Subject: Pick and place machine for college workshops

I buy equipment for the state's technical colleges and their repair workshops. They build control and metering boards in small batches, and placing parts by hand holds them up. We are preparing a four-year tender for a surface-mount pick and place machine that stands in line between the printers and ovens they already have. We expect to order 150 machines a year. Bids above 28,000 euros each, ex works, will be ruled out.

Boards are 60 to 250 mm wide, up to 300 mm long and 0.8 to 3 mm thick. Only the outer 5 mm of two edges is free, and parts underneath stand up to 15 mm tall. Parts to place run from 0805 chips to 30 x 30 mm, 10 mm tall and 30 g. We need 6,000 parts an hour on an ordinary board, placed within 0.05 mm, with no tool changes by hand. At least 45 reels must be loaded at once in the colleges' own 8 mm feeders. These sit at 17 mm pitch, locate on two pins 58 mm apart, and take 24 V and RS-485.

The neighbouring belts run 900 mm above floors that are up to 15 mm out, and signal by SMEMA. There is an aisle in front and behind. The machine must pass a 1,000 mm doorway, with loose fittings taken off, and weigh no more than 1,050 kg for the lifts. Each place has 220 V, 50 Hz, single phase, for a rated load of 1.8 kW, and air at 0.5 to 0.7 MPa with 40 l/min to spare.

Students will use it, so EN 60204-1 applies. Motion must stop when a guard opens, yet teachers must be able to set up slowly with it open. Wear parts must be obtainable from two sources.

We assume the usual shop for this trade: machining, sheet metal, welding and electronics assembly, with suppliers for mouldings, forgings, castings, extrusions, springs, coatings and motion parts.

---

## What 6,000 parts an hour asks

I take 1.2 m/s and 10 m/s² for the head. A 300 mm trip then lasts 0.37 s. A round has three trips, one pick-up (0.2 s) and one look by camera (0.1 s), together 1.4 s. Each placement adds 0.28 s for the hop and the dip.

The heaviest part, lifted at 30 m/s², needs 0.03 x (9.8 + 30) = 1.2 N. A 5.6 mm cup at 80 kPa gives 24.6 x 0.08 = 2.0 N.

## Fitting the reels through the doorway

| Choice | Option | At the brief's limits | Result |
|---|---|---|---|
| Feeders | One bank of 45 | 45 x 17 + 282 mm of side posts = 1,047 mm | Too wide |
| | Two banks of 25, front and rear | 425 mm in a 608 mm opening | Chosen |
| Spindles | Four | 2.7 s a round at 0.9 m/s, 5,350 an hour | Too slow |
| | Six | 3.25 s a round at 0.9 m/s, 6,600 an hour | Chosen |
| Bed | Iron down to the floor | 3.7 m of 20 mm wall adds 260 kg and saves a 100 kg frame: about 1,070 kg | Too heavy |
| | Iron bed on a welded frame | 910 kg | Chosen |
| Vacuum | Six ejectors | About 12 l/min each, 72 l/min | Too much air |
| | Electric pump | No compressed air | Chosen |
| Y drive | Two screws and servos | Square, but a second drive to pay for | Loses on price |
| | One screw beside the right rail | Must resist yaw | Chosen |

The spindles stand at 17 mm, the feeders' pitch, so six parts can be picked in one dip.

## Bed and gantry

The casting has a 30 mm deck ribbed from below and two side walls, with windows for the conveyor. The Y rails lie on the walls, 725 mm apart. The right rail lies against a 3 mm shoulder, and the left one is clocked to it.

**Y.** Beam and head weigh about 25 kg, so 10 m/s² takes 250 N. Screw and rotor take about 340 N more. A 2.4 N m servo on a 20 mm lead gives 2.4 x 2π / 0.02 x 0.9 = 679 N. With the head at the far left, the mass lies about 0.45 m from the screw. The yaw moment is 110 N m, or 400 N on each of four size 20 blocks, which carry over 10 kN. Heat comes on top: over 20 K the aluminium beam outgrows the bed by 11e-6 x 725 x 20 = 0.16 mm, and neither shoe yields. One must be made to give way sideways, and the blocks' load worked out.

At 1.2 m/s the beam holds 18 J, and screw and rotor some 24 J more. The two 20 J bumpers at each end fall just short of that, so a runaway stop is to be tested. The lower speed given under the weak spots leaves 42 x (0.9 / 1.2)² = 24 J. A motor that still pushes at its 2,000 N peak adds as much again over the bumpers' 12 mm of crush. The Y drive must therefore also be limited to 800 N, which adds 10 J and makes 34 J.

**X.** The head weighs about 6.5 kg and needs some 150 N with its screw and rotor. The 1.27 N m servo gives 359 N. Two size 15 rails stand 96 mm apart on the beam's face, with the screw in a trough between them.

Both axes use ground ball screws. Belts cost less but stretch more at each stop, and 0.05 mm leaves little for that.

## Six spindles at 17 mm

Each slide runs on a 5 mm miniature rail and is driven by a 2 mm pitch belt from a 28 mm stepper. The motors are wider than the pitch, so they stand in two rows. About 0.2 kg moves, rotor included. At 30 m/s², with the return spring stretched, that takes about 9 N of 16 N. The spring raises the slide when power fails; how far it comes against the motor's drag is to be tested.

A hollow-shaft stepper turns the nozzle directly. A 30 x 30 mm part of 30 g has 4.5e-6 kg m². The motor's 0.015 N m is ample for it, but the cup grips with only about (2.0 - 0.3) x 0.5 x 2.8 = 2.4 N mm, so half a turn takes some 0.15 s. That still fits into one trip. Nozzles are held by two balls and change in a 19-pocket magazine.

## Holding a board by 5 mm

Belts carry the edges. A lifting table raises a strip beside each belt and three loose pins, and presses the board up against fixed keepers. The board's top therefore always lies at one height. At 0.5 MPa the cylinder gives 220 N, of which the 6.4 kg table takes 63 N.

Two linked lead screws move the rear rail. Their 2 mm lead locks itself. A board needs about 0.02 N m at the belt pulleys, and the motors give 0.3 N m.

## Pieces and processes at 150 a year

| Pieces | Material | Process | What it asks of the shape |
|---|---|---|---|
| Bed | Cast iron | Sand cast, milled | 1 to 2° draft, 4 mm stock, cored windows |
| Beam | Aluminium A356 | Sand cast, milled | Pockets open to the back, 2° draft |
| Frame | S235 | Sawn 60 x 60 x 5 tube, cut plate, welded | Square cuts |
| Head plate, slides, brackets | 6061-T6 | Milled, anodised | Few set-ups |
| Conveyor rails, feeder tables | 6061-T6 | Routed from plate | Flat parts |
| Covers, doors, shelf | DC01, 1.5 to 3 mm | Laser cut, bent, powder coated | No tooling |
| Panel, floor pan | Galvanised DX51D | Laser cut, bent | No paint |
| Hood panes | Acrylic, 3 mm | Laser cut, bent hot | One large radius |
| Keepers, clamp strips, latch bars | Stainless 304 | Laser cut | Flat |
| Nozzle holders | Stainless 303 | Turned | Bored from both ends |
| Support pins, tray posts | 6061-T6, 11SMnPb30 | Turned | Round |

Aluminium feeder tables sit on iron. Over 20 K their dowels, 456 mm apart, shift by 13e-6 x 456 x 20 = 0.12 mm. One dowel therefore has a round hole and the other a slot.

Rails, ball screws, support units, bearings, motors and cylinders are bought in catalogue sizes.

## Cabinet, cables and guards

The electrics stand under the bed. The gantry's leads and hoses rise inside the rear of the right-hand cover and pass through a cable carrier for Y; those of the head go on through one for X. Two contactors in series cut the servo drives and the stepper supply, and a valve dumps the air. A stop button at each aisle and a coded switch on each hood trip them. A key switch allows slow setting-up with a hood open. The key alone is too little: motion must also need an enabling switch held by the teacher, and a safety-rated monitor must cut the drives above the slow speed. Both add cost.

## Building and service

Frame, cabinet and lower covers come first. The bed is then bolted from below, and conveyor, cameras, feeder banks, Y axis, beam and head follow. The head is built on the bench. Upper covers, doors, hoods and the operator's fittings go on last. The doors unhook once two screws are out, and a side hatch opens the backs of isolator and regulator.

## Check against the brief

| Target | Verdict |
|---|---|
| 28,000 euros | Not costed; parts and labour must be priced before the bid; the single Y drive and untooled sheet covers serve it |
| Boards | Met: 50 to 300 mm wide; all spindles reach a 300 mm length; keepers stand 4.2 mm above the belts |
| Free edge, underside parts | Underside met: 20 mm free below; idlers reach 4.9 mm in, but the guide strips can shift 0.2 mm in their screw holes and must be dowelled |
| Part sizes, 30 g | Grip and height met: raised parts of 10 mm pass placed ones by 9.8 mm; 8 mm feeders can't bring 30 mm parts, so a tray or wide feeder must be added; the camera's view of 30 mm parts is to be tested |
| 6,000 an hour | 6,600 worked out at 0.9 m/s with one dip for six parts; three dips give 5,700, so the reels must be laid out to suit; to be tested |
| 0.05 mm | To be tested |
| No tool changes by hand | Magazine reached with 39.5 of 40 mm travel; the force to snap a nozzle in is to be tested against the Z drive's 16 N |
| 45 reels, own feeders | Places met: 50; the feeders' fit, 24 V and RS-485 are to be tested |
| 900 mm belts, 15 mm floor error, SMEMA | Height met: 880 to 920 mm; the two SMEMA sockets lead only to an input module, so outputs must be added |
| 1,000 mm doorway | Met: 915 mm from the left feet to the right-hand screw heads, with keyboard shelf and monitor taken off |
| 1,050 kg | Met: 910 kg |
| 1.8 kW | To be tested: about 1.43 kW with both supplies full leaves 370 W for the servos |
| 40 l/min | To be tested; blow-off decides |
| EN 60204-1, guards | Not yet met: enabling switch and speed monitor are missing; hands can reach in through the 70 mm board ports and the 233 mm between feeder tables and closed hoods, which need covers; the rest is to be tested |
| Two sources | To be confirmed: guides, screws and bearings are catalogue sizes, but the hollow-shaft motors may have one maker, so a second must be found |

Weak spots, all still open:

- At 1.2 m/s the Y screw turns at 3,600 rpm. With 0.73 m free when it reaches that speed, hinged ends and a 17 mm root, it whirls at about 3,800 rpm. Both servos also pass their rated speed, which for Y is 750 / 2.4 = 312 rad/s or 2,980 rpm. Both drives must be limited to 0.9 m/s and trip above it: at 2,700 rpm, with 0.76 m free, the screw stays under 80% of the 3,500 rpm at which it then whirls. A 300 mm trip then lasts 0.423 s and a round 3 x 0.423 + 0.3 + 6 x 0.28 = 3.25 s, which gives 6,600 parts an hour.
- Only four or five spindles reach the two outermost slots at each end of a bank. The control software must allow for it.
- Chips below 0805 need finer nozzles than the 0.8 mm ones fitted.
- The Z rails have only 0.04 mm of room between their lands, which must be gauged after anodising.
- The clamp strips have only 0.1 mm of play under their screws' heads. If they jam on trial, the shoulders must be longer.
- Powder may be thin on the covers' cut edges, which must be rounded first.

To the buyer: the model that follows still runs at 1.2 m/s, lets the Y motor push with 2,000 N and has neither the enabling switch nor the speed monitor. These four changes, and the others named above, must be made before it can be released for building.

design.py (build123d, millimetres) builds the pieces and their assembly, and ends with product, the parts list, where each made piece names the folder of its shop programs. Part 1 of 7:

FILE: design.py
import math
from collections import namedtuple
from functools import cache

from build123d import *


# ---------------------------------------------------------------- ways of drawing

UP, DOWN, LEFT, RIGHT, FRONT, BACK = (0, 0, 1), (0, 0, -1), (-1, 0, 0), (1, 0, 0), (0, -1, 0), (0, 1, 0)
CUT, HERE, BOTH = Mode.SUBTRACT, Location(), (-1, 1)
PITCH = {2: 0.4, 2.5: 0.45, 3: 0.5, 4: 0.7, 5: 0.8, 6: 1, 8: 1.25, 10: 1.5, 12: 1.75, 20: 2.5}  # ISO 261
CORE = {2: 1.6, 2.5: 2.05, 3: 2.5, 4: 3.3, 5: 4.2, 6: 5, 8: 6.8, 10: 8.5, 12: 10.2, 20: 17.5}
CLEAR = {2: 2.4, 2.5: 2.9, 3: 3.4, 4: 4.5, 5: 5.5, 6: 6.6, 8: 9, 12: 13.5}  # ISO 273
SINK = {2: 4.4, 2.5: 5.5, 3: 6.5, 4: 7.8, 5: 9.5, 6: 11, 8: 14.5, 12: 21}
HEADS = {"ISO4762": {2: (3.8, 2, 1.5), 2.5: (4.5, 2.5, 2), 3: (5.5, 3, 2.5), 4: (7, 4, 3), 5: (8.5, 5, 4), 6: (10, 6, 5), 8: (13, 8, 6), 12: (18, 12, 10)},
         "ISO7380": {3: (5.7, 1.65, 2), 4: (7.6, 2.2, 2.5), 5: (9.5, 2.75, 3), 6: (10.5, 3.3, 4)},
         "ISO10642": {5: (11.2, 0, 3)}, "ISO4026": {3: (0, 0, 1.5), 8: (0, 0, 4)}}  # across, high, key
DOWEL_L = 20  # ISO 2338 m6, half in each of two pieces
SLOT_FLOAT, SLOT_PLAY = 1, 0.02  # a locating slot lets its dowel lie this far off each way along it, and is this much wider
SCREW_SETS = []


class Screws:
    """Like screws of one fastening. Their heads bear at seats and look along way, in each of the frames."""

    def __init__(self, name, standard, way, seats, frames=(HERE,)):
        self.name, self.standard, self.frames = name, standard, frames
        self.d, self.length = (float(v) for v in standard.split(" M")[1].split("x"))
        self.places = [facing(seat, way(seat) if callable(way) else way) for seat in seats]
        SCREW_SETS.append(self)


def facing(at, way):
    return Plane(at, x_dir=BACK if way[0] else RIGHT, z_dir=way).location


def outward(axis, middle=0):
    """The way for screws on two opposite faces: away from the middle."""
    return lambda seat: tuple(math.copysign(1, seat[axis] - middle) * (k == axis) for k in range(3))


def inward(axis, middle=0):
    return lambda seat: tuple(-v for v in outward(axis, middle)(seat))


def grid(xs, ys, zs):
    """All points with these coordinates; each is a number or a list."""
    xs, ys, zs = (v if hasattr(v, "__iter__") else [v] for v in (xs, ys, zs))
    return [(x, y, z) for x in xs for y in ys for z in zs]


def row(middle, pitch, count=2):
    return [middle + (k - (count - 1) / 2) * pitch for k in range(count)]


def span(middle, width):
    return middle - width / 2, middle + width / 2


def rect(u, v, r=0):
    return [(u[0], v[0], r), (u[1], v[0], r), (u[1], v[1], r), (u[0], v[1], r)]


def outline(corners):
    """A sketch from its corners (u, v); a third number rounds that corner."""
    with BuildSketch() as sketch:
        with BuildLine():
            Polyline([c[:2] for c in corners], close=True)
        make_face()
        for radius in {c[2] for c in corners if len(c) > 2 and c[2]}:
            fillet([sketch.vertices().sort_by_distance((*c[:2], 0))[0] for c in corners if c[2:] == (radius,)], radius)
    return sketch.sketch


def prism(axis, corners, ends, mode=Mode.ADD):
    """Extrudes an outline between two coordinates: (y, z) along X, (x, z) along Y, (x, y) along Z."""
    low, high = sorted(ends)
    plane, way = {"X": (Plane.YZ.offset(low), RIGHT), "Y": (Plane.XZ.offset(-low), BACK), "Z": (Plane.XY.offset(low), UP)}[axis]
    extrude(plane * outline(corners), high - low, dir=way, mode=mode)


def inset(path, t):
    """A path moved t to its left, with its radii to suit."""
    ways = [(Vector(b[:2]) - Vector(a[:2])).normalized() for a, b in zip(path, path[1:])]
    moved = []
    for corner, before, after in zip(path, [ways[0], *ways], [*ways, ways[-1]]):
        point = Vector(corner[:2]) + Vector(-before.Y - after.Y, before.X + after.X) * (t / (1 + before.dot(after)))
        moved.append((point.X, point.Y, corner[2] - math.copysign(t, before.cross(after).Z) if len(corner) > 2 else 0))
    return moved


def folded(axis, path, t, ends):
    """Sheet of thickness t on the left of a path, bent to an inside radius of t where the path gives no other."""
    corners = [path[0]]
    for a, b, c in zip(path, path[1:], path[2:]):
        left = (b[0] - a[0]) * (c[1] - b[1]) > (b[1] - a[1]) * (c[0] - b[0])
        corners.append(b if len(b) > 2 else (*b, 2 * t if left else t))
    corners.append(path[-1])
    prism(axis, corners + inset(corners, t)[::-1], ends)


def block(x, y, z, mode=Mode.ADD):
    with Locations((min(x), min(y), min(z))):
        Box(max(x) - min(x), max(y) - min(y), max(z) - min(z), align=Align.MIN, mode=mode)


def rods(d, points, way, length, mode=Mode.ADD):
    with Locations(*[facing(p, way) for p in points]):
        Cylinder(d / 2, length, align=(Align.CENTER, Align.CENTER, Align.MIN), mode=mode)


def bores(d, points, way, depth):
    rods(d, points, way, depth, CUT)


def slots(points, way, length, width, depth, angle=0):
    with BuildSketch(*[Plane(facing(p, way)) for p in points]) as sketch:
        SlotOverall(length, width, rotation=angle)
    extrude(sketch.sketch, depth, dir=way, mode=CUT)


def hole_and_slot(d, dowels, way, depth, angle=0, play=SLOT_PLAY):
    """Seats for each pair of dowels: a reamed hole places the piece, and a slot that points at the hole keeps it from turning."""
    bores(d, dowels[::2], way, depth)
    slots(dowels[1::2], way, d + play + 2 * SLOT_FLOAT, d + play, depth, angle)


def turned(profile, at=(0, 0, 0), way=UP, mode=Mode.ADD):
    """Revolves an outline (radius, height) about the line through at."""
    revolve(facing(at, way) * (Plane.XZ * outline(profile)), Axis(at, way), mode=mode)


@cache
def drill(d, depth, thread=0, thread_depth=0):
    """The room that a 118 degree drill leaves under z = 0, and the tap after it."""
    mouth = [(thread / 2, 0), (thread / 2, -thread_depth), (d / 2, -thread_depth)] if thread else [(d / 2, 0)]
    with BuildPart() as room:
        turned([(0, 0), *mouth, (d / 2, -depth), (0, -depth - d / 2 / math.tan(math.radians(59)))])
    return room.part


def blind_holes(d, points, way, depth, thread_depth=0):
    """Drilled holes whose mouths look along way; with thread_depth, d is the thread."""
    with Locations(*[facing(p, way) for p in points]):
        add(drill(CORE[d], depth, d, thread_depth) if thread_depth else drill(d, depth), mode=CUT)


def clearance(*sets, sunk=0):
    """Holes that screws pass through; sunk counterbores them."""
    for screws in sets:
        with Locations(*screws.places):
            Cylinder(CLEAR[screws.d] / 2, screws.length, align=(Align.CENTER, Align.CENTER, Align.MAX), mode=CUT)
            if sunk:
                Cylinder(SINK[screws.d] / 2, sunk, align=(Align.CENTER, Align.CENTER, Align.MIN), mode=CUT)


def countersinks(screws):
    """90 degree seats, in which countersunk heads lie flush."""
    radius = HEADS["ISO10642"][screws.d][0] / 2
    with Locations(*screws.places):
        Cone(0, radius, radius, align=(Align.CENTER, Align.CENTER, Align.MAX), mode=CUT)


def tapped(*sets, more=0):
    """Threads for screws: two pitches past the tip, and drilled two more. With more they go on through the piece."""
    depths = [s.length + 2 * PITCH[s.d] + more for s in sets]
    add([place * drill(CORE[s.d], depth + 2 * PITCH[s.d], s.d, depth) for s, depth in zip(sets, depths) for place in s.places], mode=CUT)


@cache
def make_screw(standard):
    kind, size = standard.split(" M")
    d, length = (float(v) for v in size.split("x"))
    across, high, key = HEADS[kind][d]
    head = {"ISO4762": [(across / 2, 0), (across / 2, high * 0.9), (across * 0.45, high)],
            "ISO7380": [(across / 2, 0), (across / 2, high * 0.15), (across * 0.45, high * 0.4), (across * 0.27, high)],
            "ISO10642": [(across / 2, 0)], "ISO4026": []}[kind]
    neck = (d - across) / 2 if kind == "ISO10642" else 0
    with BuildPart() as screw:
        turned([(0, -length), (d * 0.39, -length), (d / 2, d * 0.11 - length), (d / 2, neck), *head, (0, high)])
        with BuildSketch(Plane.XY.offset(high)):
            RegularPolygon(key / 2, 6, major_radius=False)
        extrude(amount=-(high * 0.55 or key), mode=CUT)
    return screw.part


@cache
def make_nut(d, flats, high):
    with BuildPart() as nut:
        with BuildSketch():
            RegularPolygon(flats / 2, 6, major_radius=False)
            Circle(d / 2, mode=CUT)
        extrude(amount=high)
    return nut.part


def make_dowel(d):
    with BuildPart() as dowel:
        turned([(0, 0), (d * 0.45, 0), (d / 2, d * 0.2), (d / 2, DOWEL_L - d * 0.2), (d * 0.45, DOWEL_L), (0, DOWEL_L)])
    return dowel.part


# ---------------------------------------------------------------- sizes: body

HALF_W, BODY_Y, COLUMN_Y, TOP_Z, CORNER_R = 445, 710, -740, 1500, 95
POST_X, COLUMN_X = -372, 236  # the opening between the left post and the column
MID_X = (POST_X + COLUMN_X) / 2
SKIRT_Z, LOWER_Z, UPPER_Z = 95, 663, 666  # the covers' lower edge and their seam
SKIN, SHEET, PLATE, BOARD_T, GAP = 1.5, 2, 3, 1.6, 3
SKIN_X, CLINCH_D = HALF_W - SKIN, 6.4
PANEL_X = (POST_X + GAP, COLUMN_X - GAP)  # doors and hoods
ENDS = [HERE, Pos(2 * MID_X, 0, 0) * Rot(0, 0, 180)]  # the back repeats the front

# frame
TUBE, TUBE_WALL, TUBE_R = 60, 5, 6
FRAME_X, CROSS_Y, SIDE_TUBE_L = SKIN_X - TUBE / 2, 363, 1160
FOOT_PLATE_T, PAD, PAD_T = 20, 100, 20
BED_Z = 590  # where the casting sits
TUBE_Z = (SKIRT_Z + FOOT_PLATE_T + TUBE / 2, BED_Z - 2 - TUBE / 2)
FLOOR_Z = TUBE_Z[0] + TUBE / 2
INNER_X, FACE_Y = FRAME_X - TUBE / 2, CROSS_Y + TUBE / 2
PADS = grid(row(0, 2 * INNER_X - PAD), row(0, 2 * CROSS_Y - TUBE - PAD), BED_Z - PAD_T)
LEFT_FOOT, RIGHT_FOOT, FOOT_D = (-398, 612), (332, 672), 138
FOOT_H = 155  # the studs raise the conveyor from 880 to 920
FEET = [(x, s * y, 0) for x, y in (LEFT_FOOT, RIGHT_FOOT) for s in BOTH]

# main casting
DECK_Z, DECK_Y, DECK_T, RIB, CAST_STOCK, DRAFT = 730, 490, 30, 20, 4, 1
LEFT_WALL, RIGHT_WALL, WALL_Y, PARTING_Z = (-435, -381), (291, 435), (-435, 650), DECK_Z - DECK_T / 2
DECK_X = (LEFT_WALL[1] + 4, RIGHT_WALL[0] - 4)
CLAMP_HOLES = grid(row(0, 770), -448, DECK_Z + CAST_STOCK)  # for machining it
SEAT_Z, LEDGE_Z, LEDGE_X, SEAT_SHOULDER = 985, 950, 338, 3  # the Y rails' seats, the Y screw's ledge, and the right rail's datum
CAST_TOP = SEAT_Z + SEAT_SHOULDER + CAST_STOCK
WINDOW_Y, WINDOW_Z = (-290, 330), (DECK_Z + 8, 915)
RIB_X, RIB_Y = (-170, 60, 265), (PADS[0][1], 0, -PADS[0][1])
DECK_HOLES = grid((-215, -45, 190), -245, DECK_Z) + [(-215, 195, DECK_Z), (20, 240, DECK_Z), (190, 195, DECK_Z)]  # cable ways

# covers
LEFT_LOWER = [(-BODY_Y, LOWER_Z), (-BODY_Y, 275, 150), (-645, SKIRT_Z)]
UPPER_REAR = [(BODY_Y, UPPER_Z), (BODY_Y, TOP_Z, CORNER_R), (0, TOP_Z)]
COLUMN_TOP = [(0, TOP_Z), (COLUMN_Y, TOP_Z, 2 * SHEET), (COLUMN_Y, UPPER_Z)]
BAY_Y, ARCH_Y, ARCH_Z = DECK_Y + 3, 620, 1330  # the room that the casting and the gantry take
PORT_Y, PORT_Z = (-225, 140), (850, 920)  # where boards go in and out
FANS, FAN_HOLES = grid(SKIN_X, row(0, 360), 350), 105
STRIP_Y, STRIP_Z = (-640, 640), (635, 695)
DOOR_Y, DOOR_Z, DOOR_SEAM, DOOR_HANDLE_Z = -455, (450, 520, BED_Z - 8), 417, 265
DOOR_STUD_Z, DOOR_LIFT = 135, 7  # a door hooks on two studs at its foot
HATCH_Y, HATCH_Z, HATCH_LAP = (-680, -480), (230, 500), 14  # behind isolator and regulator
APRON_Y, APRON_Z = -615, (602, 660)
APRON_LIP_Y, APRON_LIP_Z = (-DECK_Y - 7, -466), BED_Z - SKIN  # its floor runs back to a lip under the casting's rim
HANDLE, HANDLE_HOLE = (104, 44), (94, 34)
ROOF_Y, COVER_SCREW_Y, DOOR_SCREW_X, DOOR_SCREW_Z = 398, row(0, 520, 3), row(MID_X, 480), BED_Z - 18

# hood
HINGE_Y, HINGE_Z, HINGE_X, HOOD_OPEN = -400, TOP_Z + 6, row(MID_X, 400), 60
HOOD_Z, BAND_Z, HOOD_HANDLE_Z, PANE_T = 985, 1050, 1020, 3
BOW, BOW_WALL, BOW_CORNER = 20, 2, 3  # the hood's frame of square tube
BOW_X = (PANEL_X[0] + BOW / 2, PANEL_X[1] - BOW / 2)
BOW_Y, BOW_Z, BOW_R = -BODY_Y + PANE_T + BOW / 2, TOP_Z - PANE_T - BOW / 2, CORNER_R - PANE_T - BOW / 2
BOW_END, BOW_START = HOOD_Z + 4, HINGE_Y - 5
BOW_BACK, HOOD_BUFFER, HOOD_BUFFER_Z = BOW_Y + BOW / 2, (20, 16), 1025  # each hood shuts on two buffers
ACTUATOR_T, SWITCH_GAP, SWITCH_Z = 13, 3, (1060, 1120)  # its coded actuator then stands clear of the safety switch
ACTUATOR_Y, SWITCH_Y = BOW_BACK + ACTUATOR_T, BOW_BACK + ACTUATOR_T + SWITCH_GAP + 15
ACTUATORS, ACTUATOR_SCREW_Z = [Pos(BOW_X[1], 0, 0) * Rot(0, 0, angle) for angle in (0, 180)], row(sum(SWITCH_Z) / 2, 44)
SWITCHES = [HERE, Pos(0, -2 * SWITCH_Y, 0)]
STAY_FOOT, STAY_HEAD = Vector(0, -460, 1380), Vector(0, -665, 1250)  # gas springs
STAY_X = (POST_X + 9, COLUMN_X - 9)
STAY_L = (STAY_HEAD - STAY_FOOT).length
PIVOT = Vector(0, HINGE_Y, HINGE_Z)
STAY_STROKE = (PIVOT + (STAY_HEAD - PIVOT).rotate(Axis.X, -HOOD_OPEN) - STAY_FOOT).length - STAY_L

# column
CONSOLE_X = 340
STOP_AT, BUTTONS = (CONSOLE_X, COLUMN_Y - SKIN, 1316), grid(row(CONSOLE_X, 51), COLUMN_Y - SKIN, (1254, 1218))
BUTTON_PLATE_Z = (1185, 1356)
READOUT_AT, USB_AT = (CONSOLE_X, COLUMN_Y, 565), (273, COLUMN_Y, 842)
RECESS_X, SWITCH_RECESS, AIR_RECESS = span(CONSOLE_X, 156), ((422, 500), 50), ((188, 383), 95)
ISOLATOR_AT = (CONSOLE_X + 3, COLUMN_Y + SHEET + SWITCH_RECESS[1], 456)
REGULATOR_AT = (332, COLUMN_Y + SHEET + AIR_RECESS[1], 295)
HOSE_X, OILER = 404, (47, -31)
SHELF_X, SHELF_Y, SHELF_Z = (234, 567), -905, 955
SHELF_HOLE, GROMMET_D = (310, COLUMN_Y - 18, SHELF_Z), 14
TRAY_X, TRAY_Y, TRAY_Z = (286, 444), -880, 828
MONITOR_AT, MONITOR, SCREEN = (388, -762, 1553), (288, 40, 228), (254, 192)
MONITOR_LEADS = (MONITOR_AT[0] - 16, COLUMN_Y, 1452)  # where they enter the column
BEACON_AT, BEACON_STEM, LAMP_H, LAMP_FLUTES = (347, -435, TOP_Z), 88, 60, 24
GLAND_AT = (CONSOLE_X, BODY_Y, 250)
REAR_STOP_AT, KEY_AT = (CONSOLE_X, BODY_Y, STOP_AT[2]), (CONSOLE_X, BODY_Y, 1250)  # the rear bank's stop button and the set-up key
LINE_SOCKETS = grid(row(CONSOLE_X, 60), BODY_Y, 350)  # SMEMA, to the machines before and after

bed_screws = Screws("Bed screw", "ISO4762 M12x40", DOWN, PADS)
lower_screws = Screws("Lower cover screw", "ISO7380 M5x10", outward(0), grid((-HALF_W, HALF_W), COVER_SCREW_Y, TUBE_Z))
upper_screws = Screws("Upper cover screw", "ISO7380 M5x6", outward(0), grid((-HALF_W, HALF_W), row(0, 400, 4), STRIP_Z[1] - 13))
roof_screws = Screws("Roof screw", "ISO7380 M4x6", inward(0), grid((POST_X + SHEET, COLUMN_X - SHEET), row(0, 340, 3), TOP_Z - 22))
door_screws = Screws("Door screw", "ISO7380 M5x10", FRONT, grid(DOOR_SCREW_X, -FACE_Y - SKIN, DOOR_SCREW_Z), ENDS)
apron_screws = Screws("Apron screw", "ISO7380 M5x12", outward(2, APRON_Z[1]), [(x, y, z) for y, z in ((-472, DECK_Z + SKIN), (-476, APRON_LIP_Z)) for x in row(MID_X, 570)], ENDS)
roof_hinge_screws = Screws("Roof hinge screw", "ISO7380 M5x12", UP, [(x + s * 15, HINGE_Y + 20, TOP_Z + 4) for x in HINGE_X for s in BOTH], ENDS)
hood_hinge_screws = Screws("Hood hinge screw", "ISO7380 M5x35", UP, [(x + s * 15, HINGE_Y - 15, TOP_Z + 4) for x in HINGE_X for s in BOTH], ENDS)
hood_switch_screws = Screws("Hood switch screw", "ISO4762 M4x20", LEFT, grid(COLUMN_X - 16, SWITCH_Y, (1075, 1105)), SWITCHES)
actuator_screws = Screws("Actuator screw", "ISO4762 M4x12", BACK, grid(0, ACTUATOR_Y - 5, ACTUATOR_SCREW_Z), ACTUATORS)
hood_buffer_screws = Screws("Hood buffer screw", "ISO4762 M5x16", inward(0, MID_X), grid((POST_X + 10, COLUMN_X - 10), BOW_BACK + HOOD_BUFFER[0] / 2, HOOD_BUFFER_Z), ENDS)
hatch_screws = Screws("Hatch screw", "ISO7380 M3x6", RIGHT, grid(HALF_W + SKIN, (HATCH_Y[0] - HATCH_LAP / 2, HATCH_Y[1] + HATCH_LAP / 2), row(sum(HATCH_Z) / 2, 125, 3)))
fan_screws = Screws("Fan screw", "ISO7380 M4x12", RIGHT, [p for _, y, z in FANS for p in grid(HALF_W, row(y, FAN_HOLES), row(z, FAN_HOLES))])
shelf_screws = Screws("Shelf screw", "ISO7380 M5x10", FRONT, grid((260, 428), COLUMN_Y - SHEET, SHELF_Z - 25))
tray_screws = Screws("Mouse tray screw", "ISO7380 M5x10", FRONT, grid((302, 428), COLUMN_Y - SHEET, TRAY_Z - 36))
usb_screws = Screws("USB screw", "ISO7380 M3x6", FRONT, grid(USB_AT[0], COLUMN_Y - SHEET, row(USB_AT[2], 56)))
stand_screws = Screws("Monitor stand screw", "ISO7380 M5x10", UP, grid(row(MONITOR_AT[0], 70), (-720, -685), TOP_Z + PLATE))
vesa_screws = Screws("Monitor screw", "ISO7380 M4x8", BACK, grid(row(MONITOR_AT[0], 75), MONITOR_AT[1] + PLATE, row(MONITOR_AT[2] + 6, 75)))  # VESA 75
isolator_screws = Screws("Isolator screw", "ISO7380 M4x10", BACK, grid(row(ISOLATOR_AT[0], 40), ISOLATOR_AT[1] + SKIN, ISOLATOR_AT[2]))
regulator_screws = Screws("Regulator screw", "ISO7380 M4x10", BACK, grid(row(REGULATOR_AT[0], 28), REGULATOR_AT[1] + SKIN, REGULATOR_AT[2] + 20))

# ---------------------------------------------------------------- sizes: gantry

SLOT_PITCH, SLOTS, BANK_X = 17, 25, -45
HEAD_X, HEAD_Y, TIP_Z, WIDTH = 3, -15, 914, 120
X_TRAVEL, Y_TRAVEL, Z_TRAVEL, WIDTHS, STROKE, LONG_STROKE = 440, 720, 40, (50, 300), 10, 25
X_OVERRUN, X_CRUSH, Y_OVERRUN, Y_CRUSH = 5, 10, 8, 12  # past each end of the working travel: free to the bumper, then into it

Guide = namedtuple("Guide", "rail block under holes thread pitch sink")  # rail: wide, high; block: wide, long, high; sink: hole, across, deep
Y_GUIDE = Guide((20, 17.5), (44, 78, 30), 4.6, (32, 36), (5, 6), 60, (6, 9.5, 8.5))  # HGH20
X_GUIDE = Guide((15, 15), (34, 61, 28), 4.3, (26, 26), (4, 5), 60, (4.5, 7.5, 5.3))  # HGH15
WIDTH_GUIDE = Guide((12, 8), (27, 45, 13), 3, (20, 20), (3, 3.5), 50, (3.5, 6, 4.5))  # MGN12H
Z_GUIDE = Guide((5, 3.6), (12, 20, 6), 1.5, (8, 0), (2, 1.5), 30, None)  # size 5, tapped from below

# A screw drive lies along its own Z, with the fixed support's face at 0, the motor below and the supports' feet toward -Y.
Drive = namedtuple("Drive", "d lead length journal stub support nut coupling motor face")
Support = namedtuple("Support", "wide high centre long far holes bolt stations")  # stations: the fixed unit's two pairs of holes, from its face
Nut = namedtuple("Nut", "d flange flats long circle bolt seat")
Servo = namedtuple("Servo", "side long pilot circle shaft reach")
Y_DRIVE = Drive(20, 20, 900, 15, 12, Support(70, 48, 28, 27, 20, 54, 6, (6, 21)), Nut(36, 58, 44, 60, 47, 6, 40), (40, 42, 92), Servo(80, 130, 70, 90, 19, 35), -109)  # 2020, BK15, BF15
X_DRIVE = Drive(16, 20, 540, 12, 10, Support(60, 43, 25, 25, 20, 46, 5, (6, 19)), Nut(28, 48, 40, 57, 38, 5, 36), (32, 40, 80), Servo(60, 108, 50, 70, 14, 30), -97)  # 1620, BK12, BF12
MOTOR_PLATE_T, BUMPER, BUFFER_D, BUFFER_STUD, STOP_T = 12, (20, 20, 24), 25, 10, 24
Y_SENSORS, X_SENSORS = (-312, 543), (-380, 290)  # home, which is also the limit at that end, and the far limit
SENSOR_SLEEVE = 10  # the X sensors stand off the beam, and look over the rail at its blocks

# Y; the beam's own y counts from the spindles
BEAM = Pos(0, HEAD_Y, 0)
Y_RAIL_X, Y_MID, Y_SPAN, Y_SCREW_X = (-407, 318), 115, 220, 386
Y_RAIL_L, Y_RAIL_HOLES = Y_TRAVEL + Y_SPAN + 2 * (Y_OVERRUN + Y_CRUSH), 17
Y_DATUM_X = Y_RAIL_X[1] + Y_GUIDE.rail[0] / 2  # the shoulder that the right rail lies against
Y_BLOCK_Y = row(Y_MID, Y_SPAN - Y_GUIDE.block[1])
Y_SCREW_Z, SHOE_Z, SHOE_T = LEDGE_Z + Y_DRIVE.support.centre, SEAT_Z + Y_GUIDE.block[2], 15
Y_AXIS = Plane((Y_SCREW_X, -338, Y_SCREW_Z), x_dir=LEFT, z_dir=BACK).location
Y_NUT = Y_AXIS * Pos(0, 0, HEAD_Y + Y_MID - Y_AXIS.position.Y - Y_DRIVE.nut.seat / 2)
Y_MOTOR_Y = Y_AXIS.position.Y + Y_DRIVE.face
Y_BUMPER_L, Y_BUMPER_Z, Y_STOP_TOP, TIE_Z = 25, SHOE_Z + 5, SEAT_Z + 65, (SEAT_Z, SEAT_Z + 26)  # the upper covers are tied to the stop blocks
Y_STOP_Y = row(Y_MID, Y_TRAVEL + Y_SPAN + 2 * (Y_OVERRUN + Y_BUMPER_L) + STOP_T)
Y_STOPS = [Pos(0, y, 0) for y in Y_STOP_Y]
TRAY_POSTS, CHAIN_TRAY_Z = grid(Y_RAIL_X[1], Y_STOP_Y, Y_STOP_TOP), 1165
POST_D, POST_STUD, POST_RELIEF, POST_SOCKET = 20, 14, (6.2, 3), 13

# X
BEAM_X, BEAM_Y, BEAM_H, TROUGH = (-432, 305), (75, 155), 124, 66
BEAM_Z, BEAM_RIBS = SHOE_Z + SHOE_T + BEAM_H / 2, row(sum(BEAM_X) / 2, 118, 7)
BEAM_TOP, TROUGH_Y, X_SENSOR_Y = BEAM_Z + BEAM_H / 2, BEAM_Y[0] + X_DRIVE.support.centre, BEAM_Y[0] - SENSOR_SLEEVE
X_RAIL_Z, X_SPAN = row(BEAM_Z, 96), 160
X_RAIL_L, X_RAIL_HOLES, X_BLOCK_X = X_TRAVEL + X_SPAN + 2 * (X_OVERRUN + X_CRUSH), 11, row(0, X_SPAN - X_GUIDE.block[1])
BEAM_SHOULDER, SADDLE_W, X_NUT_X = 2, 170, -4  # the lower rail's datum; the nut's place on the saddle
SHOE_DOWELS = grid((-387, 277), row(Y_MID, 56), SHOE_Z + SHOE_T)
X_AXIS = Plane((BEAM_X[1] + MOTOR_PLATE_T + X_DRIVE.face, BEAM_Y[0], BEAM_Z), x_dir=DOWN, z_dir=LEFT).location
X_NUT = BEAM * X_AXIS * Pos(0, 0, X_AXIS.position.X - HEAD_X - X_NUT_X - X_DRIVE.nut.seat / 2)
X_BUMPER_L, X_BUMPER_Y = 40, 42
X_BUMPERS = grid(row(BANK_X, X_TRAVEL + SADDLE_W + 2 * (X_OVERRUN + X_BUMPER_L)), X_BUMPER_Y, BEAM_Z)  # on the stop block and on the motor plate
Chain = namedtuple("Chain", "wide high radius fixed moving")
Y_CHAIN, X_CHAIN, X_CHAIN_Y = Chain(40, 22, 45, 225, 210), Chain(30, 18, 36.5, 130, 178), 125
Y_CHAIN_AT = Pos(Y_RAIL_X[1], Y_MID - Y_CHAIN.fixed, CHAIN_TRAY_Z + SHEET) * Rot(0, 0, 90)
X_CHAIN_AT = BEAM * Pos(BANK_X - X_CHAIN.fixed, X_CHAIN_Y, BEAM_TOP)
ARM_Z, TOW_Z = CHAIN_TRAY_Z + SHEET + 2 * Y_CHAIN.radius + Y_CHAIN.high, BEAM_TOP - TIP_Z + 2 * X_CHAIN.radius + X_CHAIN.high  # the moving ends hang at these heights

# head
HEAD = Pos(HEAD_X, HEAD_Y, TIP_Z)
SPINDLE_X = row(0, SLOT_PITCH, 6)
SPINDLES = [HEAD * Pos(x, 0, 0) for x in SPINDLE_X]
PLATE_X, PLATE_Z, PLATE_Y, LAND_Y = span(0, 134), (-2, 310), (27, 37), 21
SADDLE_Y, SADDLE_Z = (PLATE_Y[1], BEAM_Y[0] - X_GUIDE.block[2]), BEAM_Z - TIP_Z
Z_BLOCK_Z, IDLER_Z, Z_MOTOR_Z, Z_MOTOR_SLOT, Z_TAKE_UP = (106, 130), 155, (260, 292), 3, 2  # each motor slides in slots to tension its belt
HEAD_DOWELS = grid(row(0, 120), PLATE_Y[0], SADDLE_Z)
Z_RAIL_Z = (Z_BLOCK_Z[0] - Z_TRAVEL - Z_GUIDE.block[1] / 2, Z_BLOCK_Z[1] + Z_GUIDE.block[1] / 2)
Z_MOTORS = [(x, PLATE_Y[1], Z_MOTOR_Z[k % 2]) for k, x in enumerate(SPINDLE_X)]
Z_PULLEY_R, Z_BELT_T, Z_BELT_Y = 4.85, 0.65, (19, 25)  # 2GT, 16 teeth; a timing belt is its backing, lying on the pulleys' tips
SLIDE_W, SLIDE_Y, SLIDE_Z, R_MOTOR_Z, CLAMP_Z, CLAMP_T = 15, (10, LAND_Y - Z_GUIDE.block[2]), (36.5, 214), 40, 207, 1.5
CLAMP_SEAT = Z_PULLEY_R + Z_BELT_T - 0.1  # the clamp squeezes the backing, and keeps four teeth in the jaw's grooves
JAW_GROOVES, JAW_GROOVE = grid(Z_PULLEY_R, sum(Z_BELT_Y) / 2 + 1, row(SLIDE_Z[1] - 5, 2, 4)), (1.2, 0.8, 10)  # wide, deep, long
R_LEAD_Z, R_LOOP_Z = 76, 54  # each R motor's lead hangs in a loop, which pays out as its slide goes down
Z_SCREW_SEAT = 0.3  # a flat lets the screws reach well into the blocks
FLANGE_Z, SHAFT_Z, SPRING_Y, SPRING_Z = 11.5, 27, 5, (150, 241)
SPRING_D, SPRING_WIRE, SPRING_L = 5, 0.5, SPRING_Z[1] - SPRING_Z[0] - 2.4
HOLDER_SOCKET, HOLDER_GROOVE, HOLDER_SEAT = (6.1, 13), (7.6, 8, 1.3), (4, 8.6)  # across and deep; the groove: across, from the mouth, wide
BALL_D, BALL_R, BALL_Z, BALL_HOLE, BAND = 2.5, 3.75, FLANGE_Z + 4, (2.6, 1.5), (9.4, 4)  # two balls under an elastic band hold the nozzle
MANIFOLD_Y, MANIFOLD_Z, GALLERY_Y, OUTLET = (-24, 0), (205, 245), -6.5, (3.5, -15)
VALVE_Z = sum(MANIFOLD_Z) / 2
GALLERY_Z, FEED_X, VACUUM_FEED, FILTER_L = row(VALVE_Z, 14), -50, (-51, -8, MANIFOLD_Z[1]), 30
HEAD_BOARD, HEAD_BOARD_Y, HEAD_BOARD_HOLES = (126, 100), MANIFOLD_Y[0] - 25, (106, 26)
HEAD_ROWS = {"Sensor": 34, "Valve": -11, "R motor": -45}  # a socket of each for each spindle
HEAD_SOCKETS = {"Z motors 1": (-44, 44), "Z motors 2": (-24, 44), "Bus": (22, 44), "Supply": (40, 44), "Left light": (-56, -40), "Right light": (56, -40)}
MARK_X, MARK_Y, MARK_Z, MARK_PADS = (73, 104), 10, 55, (2.5, 30.5)


def support_stations(drive):
    return [-v for v in drive.support.stations] + [drive.length + drive.support.far / 2]


y_rail_screws = Screws("Y rail screw", "ISO4762 M5x20", UP, grid(Y_RAIL_X, row(Y_MID, Y_GUIDE.pitch, Y_RAIL_HOLES), SEAT_Z + Y_GUIDE.rail[1] - Y_GUIDE.sink[2]))
y_bumper_screws = Screws("Y bumper screw", "ISO4762 M8x70", UP, [(x + s * 13, 0, Y_STOP_TOP - 9) for x in Y_RAIL_X for s in BOTH], Y_STOPS)
tie_screws = Screws("Cover tie screw", "ISO7380 M6x10", inward(0), grid((POST_X, COLUMN_X), 0, sum(TIE_Z) / 2), Y_STOPS)
y_support_screws = Screws("Y support screw", "ISO4762 M6x50", UP, grid(row(Y_SCREW_X, Y_DRIVE.support.holes), [Y_AXIS.position.Y + v for v in support_stations(Y_DRIVE)], Y_SCREW_Z + 10))
y_bracket_screws = Screws("Y bracket screw", "ISO4762 M6x35", UP, grid(row(Y_SCREW_X, 63), (Y_MOTOR_Y + 30, Y_MOTOR_Y + 52), LEDGE_Z + 24))
y_motor_screws = Screws("Y motor screw", "ISO4762 M6x20", FRONT, grid(row(Y_SCREW_X, Y_DRIVE.motor.circle / math.sqrt(2)), Y_MOTOR_Y - 8, row(Y_SCREW_Z, Y_DRIVE.motor.circle / math.sqrt(2))))
y_nut_screws = Screws("Y nut screw", "ISO4762 M6x20", DOWN, grid(row(0, Y_DRIVE.nut.circle / math.sqrt(2)), row(0, Y_DRIVE.nut.circle / math.sqrt(2)), -10), [Y_NUT])
y_block_screws = Screws("Y block screw", "ISO4762 M5x20", UP, [p for x in Y_RAIL_X for y in Y_BLOCK_Y for p in grid(row(x, Y_GUIDE.holes[0]), row(y, Y_GUIDE.holes[1]), SHOE_Z + SHOE_T)], [BEAM])
y_housing_screws = Screws("Y nut housing screw", "ISO4762 M5x25", UP, grid(row(Y_SCREW_X, 46), Y_MID, SHOE_Z + SHOE_T) + grid(Y_SCREW_X, row(Y_MID, 24), SHOE_Z + SHOE_T), [BEAM])
shoe_screws = Screws("Shoe screw", "ISO4762 M6x25", DOWN, grid((-415, -358, 262, 292), row(Y_MID, 40), SHOE_Z), [BEAM])
chain_tray_screws = Screws("Chain tray screw", "ISO7380 M6x12", UP, [(x, y, CHAIN_TRAY_Z + SHEET) for x, y, _ in TRAY_POSTS])
chain_arm_screws = Screws("Chain arm screw", "ISO4762 M5x12", UP, grid(262, row(Y_MID + 8, 30), BEAM_TOP + PLATE), [BEAM])
y_chain_screws = Screws("Y chain screw", "ISO7380 M4x6", UP, grid(row(Y_RAIL_X[1], 20), Y_MID - 10, CHAIN_TRAY_Z + SHEET + SKIN))
y_chain_end_screws = Screws("Y chain end screw", "ISO7380 M4x6", DOWN, grid(row(Y_RAIL_X[1], 20), Y_MID - 10, ARM_Z - SKIN), [BEAM])
y_home_screws = Screws("Y home screw", "ISO4762 M3x20", UP, grid(row(Y_SCREW_X, 12), Y_SENSORS, LEDGE_Z + 14))
x_rail_screws = Screws("X rail screw", "ISO4762 M4x20", FRONT, grid(row(BANK_X, X_GUIDE.pitch, X_RAIL_HOLES), BEAM_Y[0] - X_GUIDE.rail[1] + X_GUIDE.sink[2], X_RAIL_Z), [BEAM])
x_bumper_screws = Screws("X bumper screw", "ISO4762 M8x35", FRONT, grid(X_BUMPERS[0][0] - STOP_T / 2, BEAM_Y[0] - 20, row(BEAM_Z, 92)), [BEAM])
x_support_screws = Screws("X support screw", "ISO4762 M5x45", FRONT, grid([X_AXIS.position.X - v for v in support_stations(X_DRIVE)], BEAM_Y[0] - 10, row(BEAM_Z, X_DRIVE.support.holes)), [BEAM])
x_plate_screws = Screws("X motor plate screw", "ISO4762 M6x25", RIGHT, grid(BEAM_X[1] + MOTOR_PLATE_T, (88, 135), row(BEAM_Z, 84)), [BEAM])
x_motor_screws = Screws("X motor screw", "ISO4762 M5x16", RIGHT, grid(BEAM_X[1] + MOTOR_PLATE_T + 8, row(BEAM_Y[0], X_DRIVE.motor.circle / math.sqrt(2)), row(BEAM_Z, X_DRIVE.motor.circle / math.sqrt(2))), [BEAM])
x_nut_screws = Screws("X nut screw", "ISO4762 M5x20", DOWN, grid(row(0, X_DRIVE.nut.circle / math.sqrt(2)), row(0, X_DRIVE.nut.circle / math.sqrt(2)), -10), [X_NUT])
x_chain_screws = Screws("X chain screw", "ISO7380 M4x10", UP, grid(BANK_X - 10, row(X_CHAIN_Y, 14), BEAM_TOP + SKIN), [BEAM])
x_home_screws = Screws("X home screw", "ISO4762 M3x30", FRONT, grid(X_SENSORS, X_SENSOR_Y - 14, row(X_RAIL_Z[1], 12)), [BEAM])
x_block_screws = Screws("X block screw", "ISO4762 M4x10", FRONT, [p for x in X_BLOCK_X for z in X_RAIL_Z for p in grid(row(x, X_GUIDE.holes[1]), SADDLE_Y[0] + 4.5, row(z - TIP_Z, X_GUIDE.holes[0]))], [HEAD])
x_housing_screws = Screws("X nut housing screw", "ISO4762 M4x12", FRONT, grid(row(X_NUT_X, 20), SADDLE_Y[0] + 4.5, row(SADDLE_Z, 14)), [HEAD])
head_screws = Screws("Head screw", "ISO4762 M5x20", FRONT, grid(row(0, 120), PLATE_Y[0], (162, 195)), [HEAD])
manifold_screws = Screws("Manifold screw", "ISO4762 M4x60", FRONT, grid(row(0, 122), MANIFOLD_Y[0], row(VALVE_Z, 31)), [HEAD])
gallery_plugs = Screws("Gallery plug", "ISO4026 M8x8", outward(0), grid(PLATE_X, GALLERY_Y, GALLERY_Z), [HEAD])  # set in thread sealant
mark_screws = Screws("Camera mount screw", "ISO4762 M3x40", outward(0), grid((3.5 - MARK_X[1], MARK_X[1] - 3.5), sum(PLATE_Y) / 2, MARK_PADS), [HEAD])
head_cover_screws = Screws("Head cover screw", "ISO7380 M3x6", outward(0), grid((PLATE_X[0] - 1, PLATE_X[1] + 1), sum(PLATE_Y) / 2, (150, 280)), [HEAD])
head_board_screws = Screws("Head board screw", "ISO7380 M3x6", FRONT, grid(row(0, HEAD_BOARD_HOLES[0]), HEAD_BOARD_Y - BOARD_T, row(VALVE_Z, HEAD_BOARD_HOLES[1])), [HEAD])
chain_plate_screws = Screws("Chain plate screw", "ISO4762 M3x10", UP, grid((SPINDLE_X[2], SPINDLE_X[4]), sum(PLATE_Y) / 2, PLATE_Z[1] + PLATE), [HEAD])
x_chain_end_screws = Screws("X chain end screw", "ISO7380 M4x6", DOWN, grid(-10, row(X_CHAIN_Y, 14), TOW_Z - SKIN), [HEAD])
z_motor_screws = Screws("Z motor screw", "ISO4762 M2.5x10", FRONT, [(x + s * 11.5, PLATE_Y[0] + 3, z + s * 11.5) for x, _, z in Z_MOTORS for s in BOTH], [HEAD])  # NEMA 11
z_pulley_screws = Screws("Z pulley screw", "ISO4026 M3x4", UP, [(x, y - 7, z + 6) for x, y, z in Z_MOTORS], [HEAD])
z_rail_screws = Screws("Z rail screw", "ISO4762 M2.5x16", BACK, grid(0, PLATE_Y[1] - 3, row(sum(Z_RAIL_Z) / 2, Z_GUIDE.pitch, 3)), SPINDLES)
z_block_screws = Screws("Z block screw", "ISO4762 M2x6", FRONT, grid(row(0, Z_GUIDE.holes[0]), SLIDE_Y[0] + Z_SCREW_SEAT, Z_BLOCK_Z), SPINDLES)
clamp_screws = Screws("Belt clamp screw", "ISO4762 M2x6", RIGHT, grid(CLAMP_SEAT + CLAMP_T, sum(SLIDE_Y) / 2, row(CLAMP_Z, 6)), SPINDLES)
r_motor_screws = Screws("R motor screw", "ISO4762 M2x6", DOWN, [(s * 5.5, s * 5.5, SLIDE_Z[0]) for s in BOTH], SPINDLES)
holder_screws = Screws("Holder screw", "ISO4026 M3x3", FRONT, [(0, -4.7, SHAFT_Z + 4)], SPINDLES)
valve_screws = Screws("Valve screw", "ISO4762 M2x20", FRONT, grid(-2.5, MANIFOLD_Y[0] - 16, row(VALVE_Z, 32)), SPINDLES)

# ---------------------------------------------------------------- sizes: conveyor, banks and stations

BOARD_Z, FIXED_Y, RAIL_T, RAIL_X, RAIL_Z, BELT_Y, BELT_T, LEDGE_W = 880, -195, 10, 440, (804, 880.2), (0.3, 4.3), 1, 4.5
GUIDE, GUIDE_T, FLARE = 2.5, 4, (15, 2)  # guide strips overhang the belts: a board is held on less than 2 of its edge, and the idlers' studs reach 5 under it (SMEMA)
SPREAD, KEEPER_Z = 2 * GUIDE + 0.5, RAIL_Z[1] + GUIDE_T
FRONT_RAIL, REAR_RAIL = Pos(0, FIXED_Y, 0), Pos(0, FIXED_Y + WIDTH + SPREAD, 0)
IDLER_R, PULLEY_R, SHAFT_AF, HEX_Z = 7, 12, 10, 797
HEX_BORE, PULLEY_HUB = SHAFT_AF + 0.1, 7
PULLEY_SEAT, SCREW_SEAT = 23.99, 18.99  # M7 for bearings 6802 and 698
ROLLER_Z = BOARD_Z - BELT_T - IDLER_R
SECTIONS = {"Entry": (-432, -240, -340), "Work": (-222, 132, 150), "Exit": (150, 432, 196)}  # x of both idlers and of the drive shaft
IDLER_X, HEX_X = [x for s in SECTIONS.values() for x in s[:2]], [s[2] for s in SECTIONS.values()]
JOCKEY_LEAD, JOCKEY_Z, JOCKEY_SLOT, LINK_SLOT, TAKE_UP = 18, 826, 4.2, 3.2, 6  # a jockey in a slot tensions each belt, and wraps it further round its pulley
JOCKEY_X = [x - JOCKEY_LEAD for x in HEX_X]
KEEPER_X, LEAD_IN_X, EYE_X, EYE_Z = row(BANK_X, 75, 5), (-330, 240), (-310, 95, 290), 852
EYE_L = 12  # slim sensors, which stay below the parts on a board's underside
WIDTH_X, WIDTH_Z, POST_T, POST_Z, POST_SCREW_Z = (-290, 240), 762, 12, 852, (816, 842)
POST_Y, CARRIER_Y = FIXED_Y - RAIL_T - POST_T, RAIL_T + POST_T / 2
WIDTH_RAIL_Y = [FIXED_Y + width + SPREAD + CARRIER_Y + s * WIDTH_GUIDE.block[1] / 2 for width, s in zip(WIDTHS, BOTH)]
TOWER_Y, CARRIER_Z, LINK_R = (WIDTH_RAIL_Y[1], WIDTH_RAIL_Y[1] + POST_T), DECK_Z + WIDTH_GUIDE.block[2], 9.95
CARRIER_FOOT, LINK_JOCKEY, WIDTH_HOME = 7, (-250, TOWER_Y[1], 745), (-260, 128, DECK_Z)
CARRIERS = [REAR_RAIL * Pos(x, 0, 0) for x in WIDTH_X]
WIDTH_BUMPERS = grid(WIDTH_X, WIDTH_RAIL_Y[0] - BUMPER[0] / 2, DECK_Z)
Lift = namedtuple("Lift", "high stroke guide below")  # guide: its two rods; below: how far they stand out underneath
SUPPORT_LIFT, MAGAZINE_LIFT, LIFT_GUIDES = Lift(56, LONG_STROKE, 12, 25), Lift(42, STROKE, 8, -2), row(0, 56)
TABLE_AT, TABLE_X, TABLE_Y, TABLE_T = Pos(BANK_X, -105, DECK_Z), span(BANK_X, 334), (FIXED_Y + 1, FIXED_Y + WIDTHS[1] + 5), 8
TABLE_Z, PIN_Y = DECK_Z + SUPPORT_LIFT.high + TABLE_T, FIXED_Y + 27
# The table lifts its pins and a strip on each rail. All end 0.2 under the keepers, so that air presses any board from 0.6 to 3.5 against these.
PIN_H, STRIP_TOP = KEEPER_Z - 0.2 - TABLE_Z - LONG_STROKE, BOARD_Z - 2
STRIP_RISE, STRIP_SCREWS = KEEPER_Z - STRIP_TOP, [(-180, 829), (40, 829), (40, 854)]
PIN_D, PIN_NECK, MAGNET = 16, 30, (10, 3)
STOP_PIN_AT = (133, PIN_Y, 804)  # lowered, stop and pins leave 20 under the board

BANKS = [HERE, Pos(2 * BANK_X, 0, 0) * Rot(0, 0, 180)]
SLOT_X, BANK_W, BANK_Y, BANK_Z = row(BANK_X, SLOT_PITCH, SLOTS), 488, (-495, -305, -285), (752, 847, 880)
SOCKET_Z, FEEDER_BOARD, FEEDER_HOLE_X = 808, (456, 44), row(BANK_X, 5 * SLOT_PITCH, 6)
FEEDER_INLET, GUARD_HOLE_Z = (218, -16), 766
LATCH_BAR, LATCH_Z, SLOT_DEPTH = (440, 15), BANK_Z[0] - 5, 11  # the feeders' hooks catch under it
TABLE_DOWELS = grid(row(BANK_X, BANK_W - 32), -400, DECK_Z)
TABLE_PLAY = 0.05  # of the second dowel in its routed slot

BRIDGE_T, WELL_TOP = 5, 872
FAST_AT, FAST_WELL, FAST_BRIDGE = (BANK_X, -245, 822), (132, 46), span(BANK_X, 170)
STATION_Y, STATION_Z, STATION_BRIDGE = 240, 812, (-215, 140)
FINE_AT, FINE_WELL, WELL_FLOOR, WELL_WALL = (40, STATION_Y, STATION_Z), (76, 56), 20, 5
FAST_SOCKET, FINE_SOCKET = (55.5, 10), (26, 0)
LIFT_AT, BIN_AT = Pos(-150, STATION_Y, STATION_Z), (104, STATION_Y, STATION_Z)
MAGAZINE, MAGAZINE_H, LOCK_X, LOCK_T = LIFT_AT * Pos(0, 0, MAGAZINE_LIFT.high), 22, 106, 1
POCKETS = grid(row(0, SLOT_PITCH, 10), -13, MAGAZINE_H) + grid(row(0, SLOT_PITCH, 10)[:9], 13, MAGAZINE_H)

keeper_screws = Screws("Keeper screw", "ISO7380 M3x12", UP, [(x + s * reach, -RAIL_T / 2, KEEPER_Z + SKIN) for xs, reach in ((KEEPER_X, 14), (LEAD_IN_X, 70)) for x in xs for s in BOTH], [FRONT_RAIL, REAR_RAIL * BANKS[1]])
guide_screws = Screws("Guide strip screw", "ISO7380 M3x10", UP, [(RAIL_X - 30, 0, KEEPER_Z)], [rail * Pos(0, s * RAIL_T / 2, 0) for rail, s in zip((FRONT_RAIL, REAR_RAIL), BOTH)])
eye_screws = Screws("Board sensor screw", "ISO4762 M3x20", BACK, [(x + s * 6, 14, EYE_Z) for x in EYE_X for s in BOTH], [FRONT_RAIL])
pulley_screws = Screws("Pulley screw", "ISO4026 M3x4", UP, grid(HEX_X, FIXED_Y + 9.5, HEX_Z + SHAFT_AF / 2 + 4))
hex_screws = Screws("Shaft screw", "ISO4026 M3x3", UP, grid(HEX_X, TOWER_Y[0] - 7, HEX_Z + 5))
belt_motor_screws = Screws("Belt motor screw", "ISO4762 M3x16", FRONT, [p for x in HEX_X for p in grid(row(x, 31), TOWER_Y[0], row(HEX_Z, 31))])  # NEMA 17
width_motor_screws = Screws("Width motor screw", "ISO4762 M4x16", FRONT, grid(row(WIDTH_X[1], 47.1), POST_Y - 5, row(WIDTH_Z, 47.1)))  # NEMA 23
post_screws = Screws("Post screw", "ISO4762 M6x25", UP, [(x + s * 12, FIXED_Y + 2, DECK_Z + 12) for x in WIDTH_X for s in BOTH])
tower_screws = Screws("Tower screw", "ISO4762 M6x25", UP, grid((-356, -324, 150, 206), TOWER_Y[0] - 12, DECK_Z + 12))
front_rail_screws = Screws("Front rail screw", "ISO4762 M5x20", FRONT, grid(WIDTH_X, POST_Y, POST_SCREW_Z))
rear_rail_screws = Screws("Rear rail screw", "ISO4762 M5x20", BACK, grid(0, RAIL_T + POST_T, POST_SCREW_Z), CARRIERS)
carrier_screws = Screws("Carrier screw", "ISO4762 M3x10", UP, grid(row(0, 20), row(CARRIER_Y, 20), CARRIER_Z + CARRIER_FOOT), CARRIERS)

width_nut_screws = Screws("Width nut screw", "ISO4762 M3x10", FRONT, grid(row(0, 22), RAIL_T - 4, WIDTH_Z), CARRIERS)
width_rail_screws = Screws("Width rail screw", "ISO4762 M3x10", UP, grid(WIDTH_X, row(sum(WIDTH_RAIL_Y) / 2, WIDTH_GUIDE.pitch, 6), DECK_Z + WIDTH_GUIDE.rail[1] - WIDTH_GUIDE.sink[2]))
width_bumper_screws = Screws("Width bumper screw", "ISO4762 M5x25", UP, [(x, y, z + 16) for x, y, z in WIDTH_BUMPERS])
width_home_screws = Screws("Width home screw", "ISO4762 M3x20", UP, grid(WIDTH_HOME[0], row(WIDTH_HOME[1], 12), DECK_Z + 14))
link_screws = Screws("Link pulley screw", "ISO4026 M3x4", UP, grid(WIDTH_X, TOWER_Y[1] + 14, WIDTH_Z + 7.5))
support_lift_screws = Screws("Support cylinder screw", "ISO4762 M5x55", UP, grid(row(0, 86), row(0, 24), SUPPORT_LIFT.high - 12), [TABLE_AT])
support_screws = Screws("Support table screw", "ISO10642 M5x16", UP, grid(row(0, 34), 0, TABLE_Z - DECK_Z), [TABLE_AT])  # flush, as the rear clamp strip passes over them
stop_post_screws = Screws("Stop post screw", "ISO4762 M4x20", UP, grid(STOP_PIN_AT[0] + 51, row(PIN_Y, 13), DECK_Z + 10))
stop_screws = Screws("Stop cylinder screw", "ISO4762 M3x20", LEFT, grid(STOP_PIN_AT[0] - 7, row(PIN_Y, 17), STOP_PIN_AT[2] + 16))
table_screws = Screws("Feeder table screw", "ISO4762 M8x25", UP, grid(row(BANK_X, BANK_W - 32), (-465, -335), BANK_Z[0] - 9), BANKS)
wall_screws = Screws("Feeder wall screw", "ISO4762 M6x25", DOWN, grid(row(BANK_X, 13 * SLOT_PITCH + 4, 3), sum(BANK_Y[1:]) / 2, DECK_Z + 7), BANKS)
latch_screws = Screws("Latch bar screw", "ISO7380 M3x10", UP, grid(FEEDER_HOLE_X, BANK_Y[0] + LATCH_BAR[1] / 2, LATCH_Z + PLATE), BANKS)
guard_screws = Screws("Guard screw", "ISO7380 M4x8", BACK, grid(row(BANK_X, 380), BANK_Y[2] + SKIN, DECK_Z + 9), BANKS)
feeder_board_screws = Screws("Feeder board screw", "ISO7380 M3x6", BACK, grid(FEEDER_HOLE_X, BANK_Y[2] + 6 + BOARD_T, SOCKET_Z), BANKS)
bridge_screws = Screws("Bridge screw", "ISO4762 M5x16", UP, [(x + s * 20, y + v, DECK_Z + BRIDGE_T) for ends, y in ((FAST_BRIDGE, FAST_AT[1]), (STATION_BRIDGE, STATION_Y)) for s, x in zip(BOTH, ends) for v in (-13, 13)])
well_screws = Screws("Camera well screw", "ISO4762 M4x12", DOWN, grid(row(FAST_AT[0], 120), FAST_AT[1], FAST_AT[2] - BRIDGE_T) + grid(row(FINE_AT[0], 60), STATION_Y, STATION_Z - BRIDGE_T))
fast_light_screws = Screws("Fast light screw", "ISO7380 M3x6", UP, grid(row(FAST_AT[0], 108), FAST_AT[1], FAST_AT[2] + WELL_FLOOR + BOARD_T))
fine_light_screws = Screws("Fine light screw", "ISO7380 M3x6", UP, grid(row(FINE_AT[0], 36), STATION_Y, STATION_Z + WELL_FLOOR + BOARD_T))
bin_screws = Screws("Bin screw", "ISO7380 M4x6", UP, grid(BIN_AT[0], row(STATION_Y, 24), STATION_Z + 1))
magazine_lift_screws = Screws("Magazine cylinder screw", "ISO4762 M5x35", UP, grid(row(0, 86), row(0, 24), 30), [LIFT_AT])
magazine_screws = Screws("Magazine screw", "ISO4762 M5x20", UP, grid(row(0, 34), 0, 12), [MAGAZINE])
lock_screws = Screws("Lock cylinder screw", "ISO4762 M3x20", UP, grid(LOCK_X + 25, row(0, 17), 22), [MAGAZINE])
lock_plate_screws = Screws("Lock plate screw", "ISO7380 M3x6", LEFT, [(LOCK_X - LOCK_T, 0, 15)], [MAGAZINE])

# ---------------------------------------------------------------- sizes: cabinet

FLOOR_SCREW_X, PANEL_SCREW_Z, PANEL_Y, PANEL_Z = row(0, 600), (230, 470), -TUBE / 2, (195, 500)
PAN_Z = FLOOR_Z + PLATE
SERVO_DRIVES, SUPPLIES = grid((180, 260), PANEL_Y, 408), grid((-245, -5), PANEL_Y, 268)
FILTER_AT, STEP_DRIVE_AT, VALVES_AT = (160, PANEL_Y, 262), (285, PANEL_Y, 262), (180, PANEL_Y + SHEET, 262)
DUMP_AT, BLOW_OFF_AT = (325, PANEL_Y + SHEET, 380), (50, PANEL_Y + SHEET, 400)
DIN_AT, DIN_L = (-225, PANEL_Y, 430), 280
DIN_UNITS = {"Terminals": (-325, 40, 46, 42), "Breaker": (-282, 36, 82, 72), "Contactor": (-236, 45, 78, 86), "Second contactor": (-190, 45, 78, 86),
             "Safety relay": (-155, 22.5, 100, 110), "Fuses": (-130, 25, 86, 60), "Input module": (-108, 17.5, 90, 70)}  # x, wide, high, deep
CONTROL_AT, CONTROL_BOARD = (10, PANEL_Y - 10, 430), (160, 110)
CONTROL_HOLES = grid(row(0, 75, 3), row(0, 100), 0)
CONTROL_SOCKETS = {**{name: (u, 40) for name, u in {"Y drive": -60, "X drive": -41, "Steppers": -17, "Valves": 13, "Beacon": 34, "Buttons": 54}.items()},
                   **{name: (u, -40) for name, u in {"Supply": -62, "Computer": -44, "Head": -30, "Front bank": -15, "Rear bank": 2, "Fast light": 18, "Fine light": 31, "Front fan": 44, "Rear fan": 57}.items()},
                   **{name: (u, -28) for name, u in zip(("Y home", "X home", "Entry", "Work", "Exit", "Pressure", "Relay"), row(28, 13, 7))}}
EARTH_AT, DUCT_Z = (-350, PANEL_Y, 362), 514  # cables cross the panel at the duct's height
DECK_EARTH_AT, DOOR_EARTH_X = (-335, -260, DECK_Z), MID_X - 200
EARTH_STUDS = {"Top tube-1": ((-330, TUBE / 2 - CROSS_Y, TUBE_Z[1]), BACK), "Left lower skin-1": ((-SKIN_X, -630, 540), RIGHT), "Right lower skin-1": ((SKIN_X, -630, 540), LEFT),
               "Left upper skin-1": ((-SKIN_X, -620, 730), RIGHT), "Right upper skin-1": ((SKIN_X, -620, 730), LEFT), "Roof-1": ((180, -340, TOP_Z - SHEET), DOWN),
               "Door-1": ((DOOR_EARTH_X, DOOR_Y + SKIN, 340), BACK), "Door-2": ((DOOR_EARTH_X, -DOOR_Y - SKIN, 340), FRONT)}
EARTHS = [facing(EARTH_AT, FRONT), Pos(*DECK_EARTH_AT), *[facing(*stud) * Pos(0, 0, 0.8) for stud in EARTH_STUDS.values()]]  # a serrated washer and a lug at each
COMPUTER_AT, PUMP_AT = (-190, 220, PAN_Z), (190, 240, PAN_Z)

floor_screws = Screws("Floor screw", "ISO7380 M5x10", UP, grid(FLOOR_SCREW_X, row(0, 2 * CROSS_Y), PAN_Z))
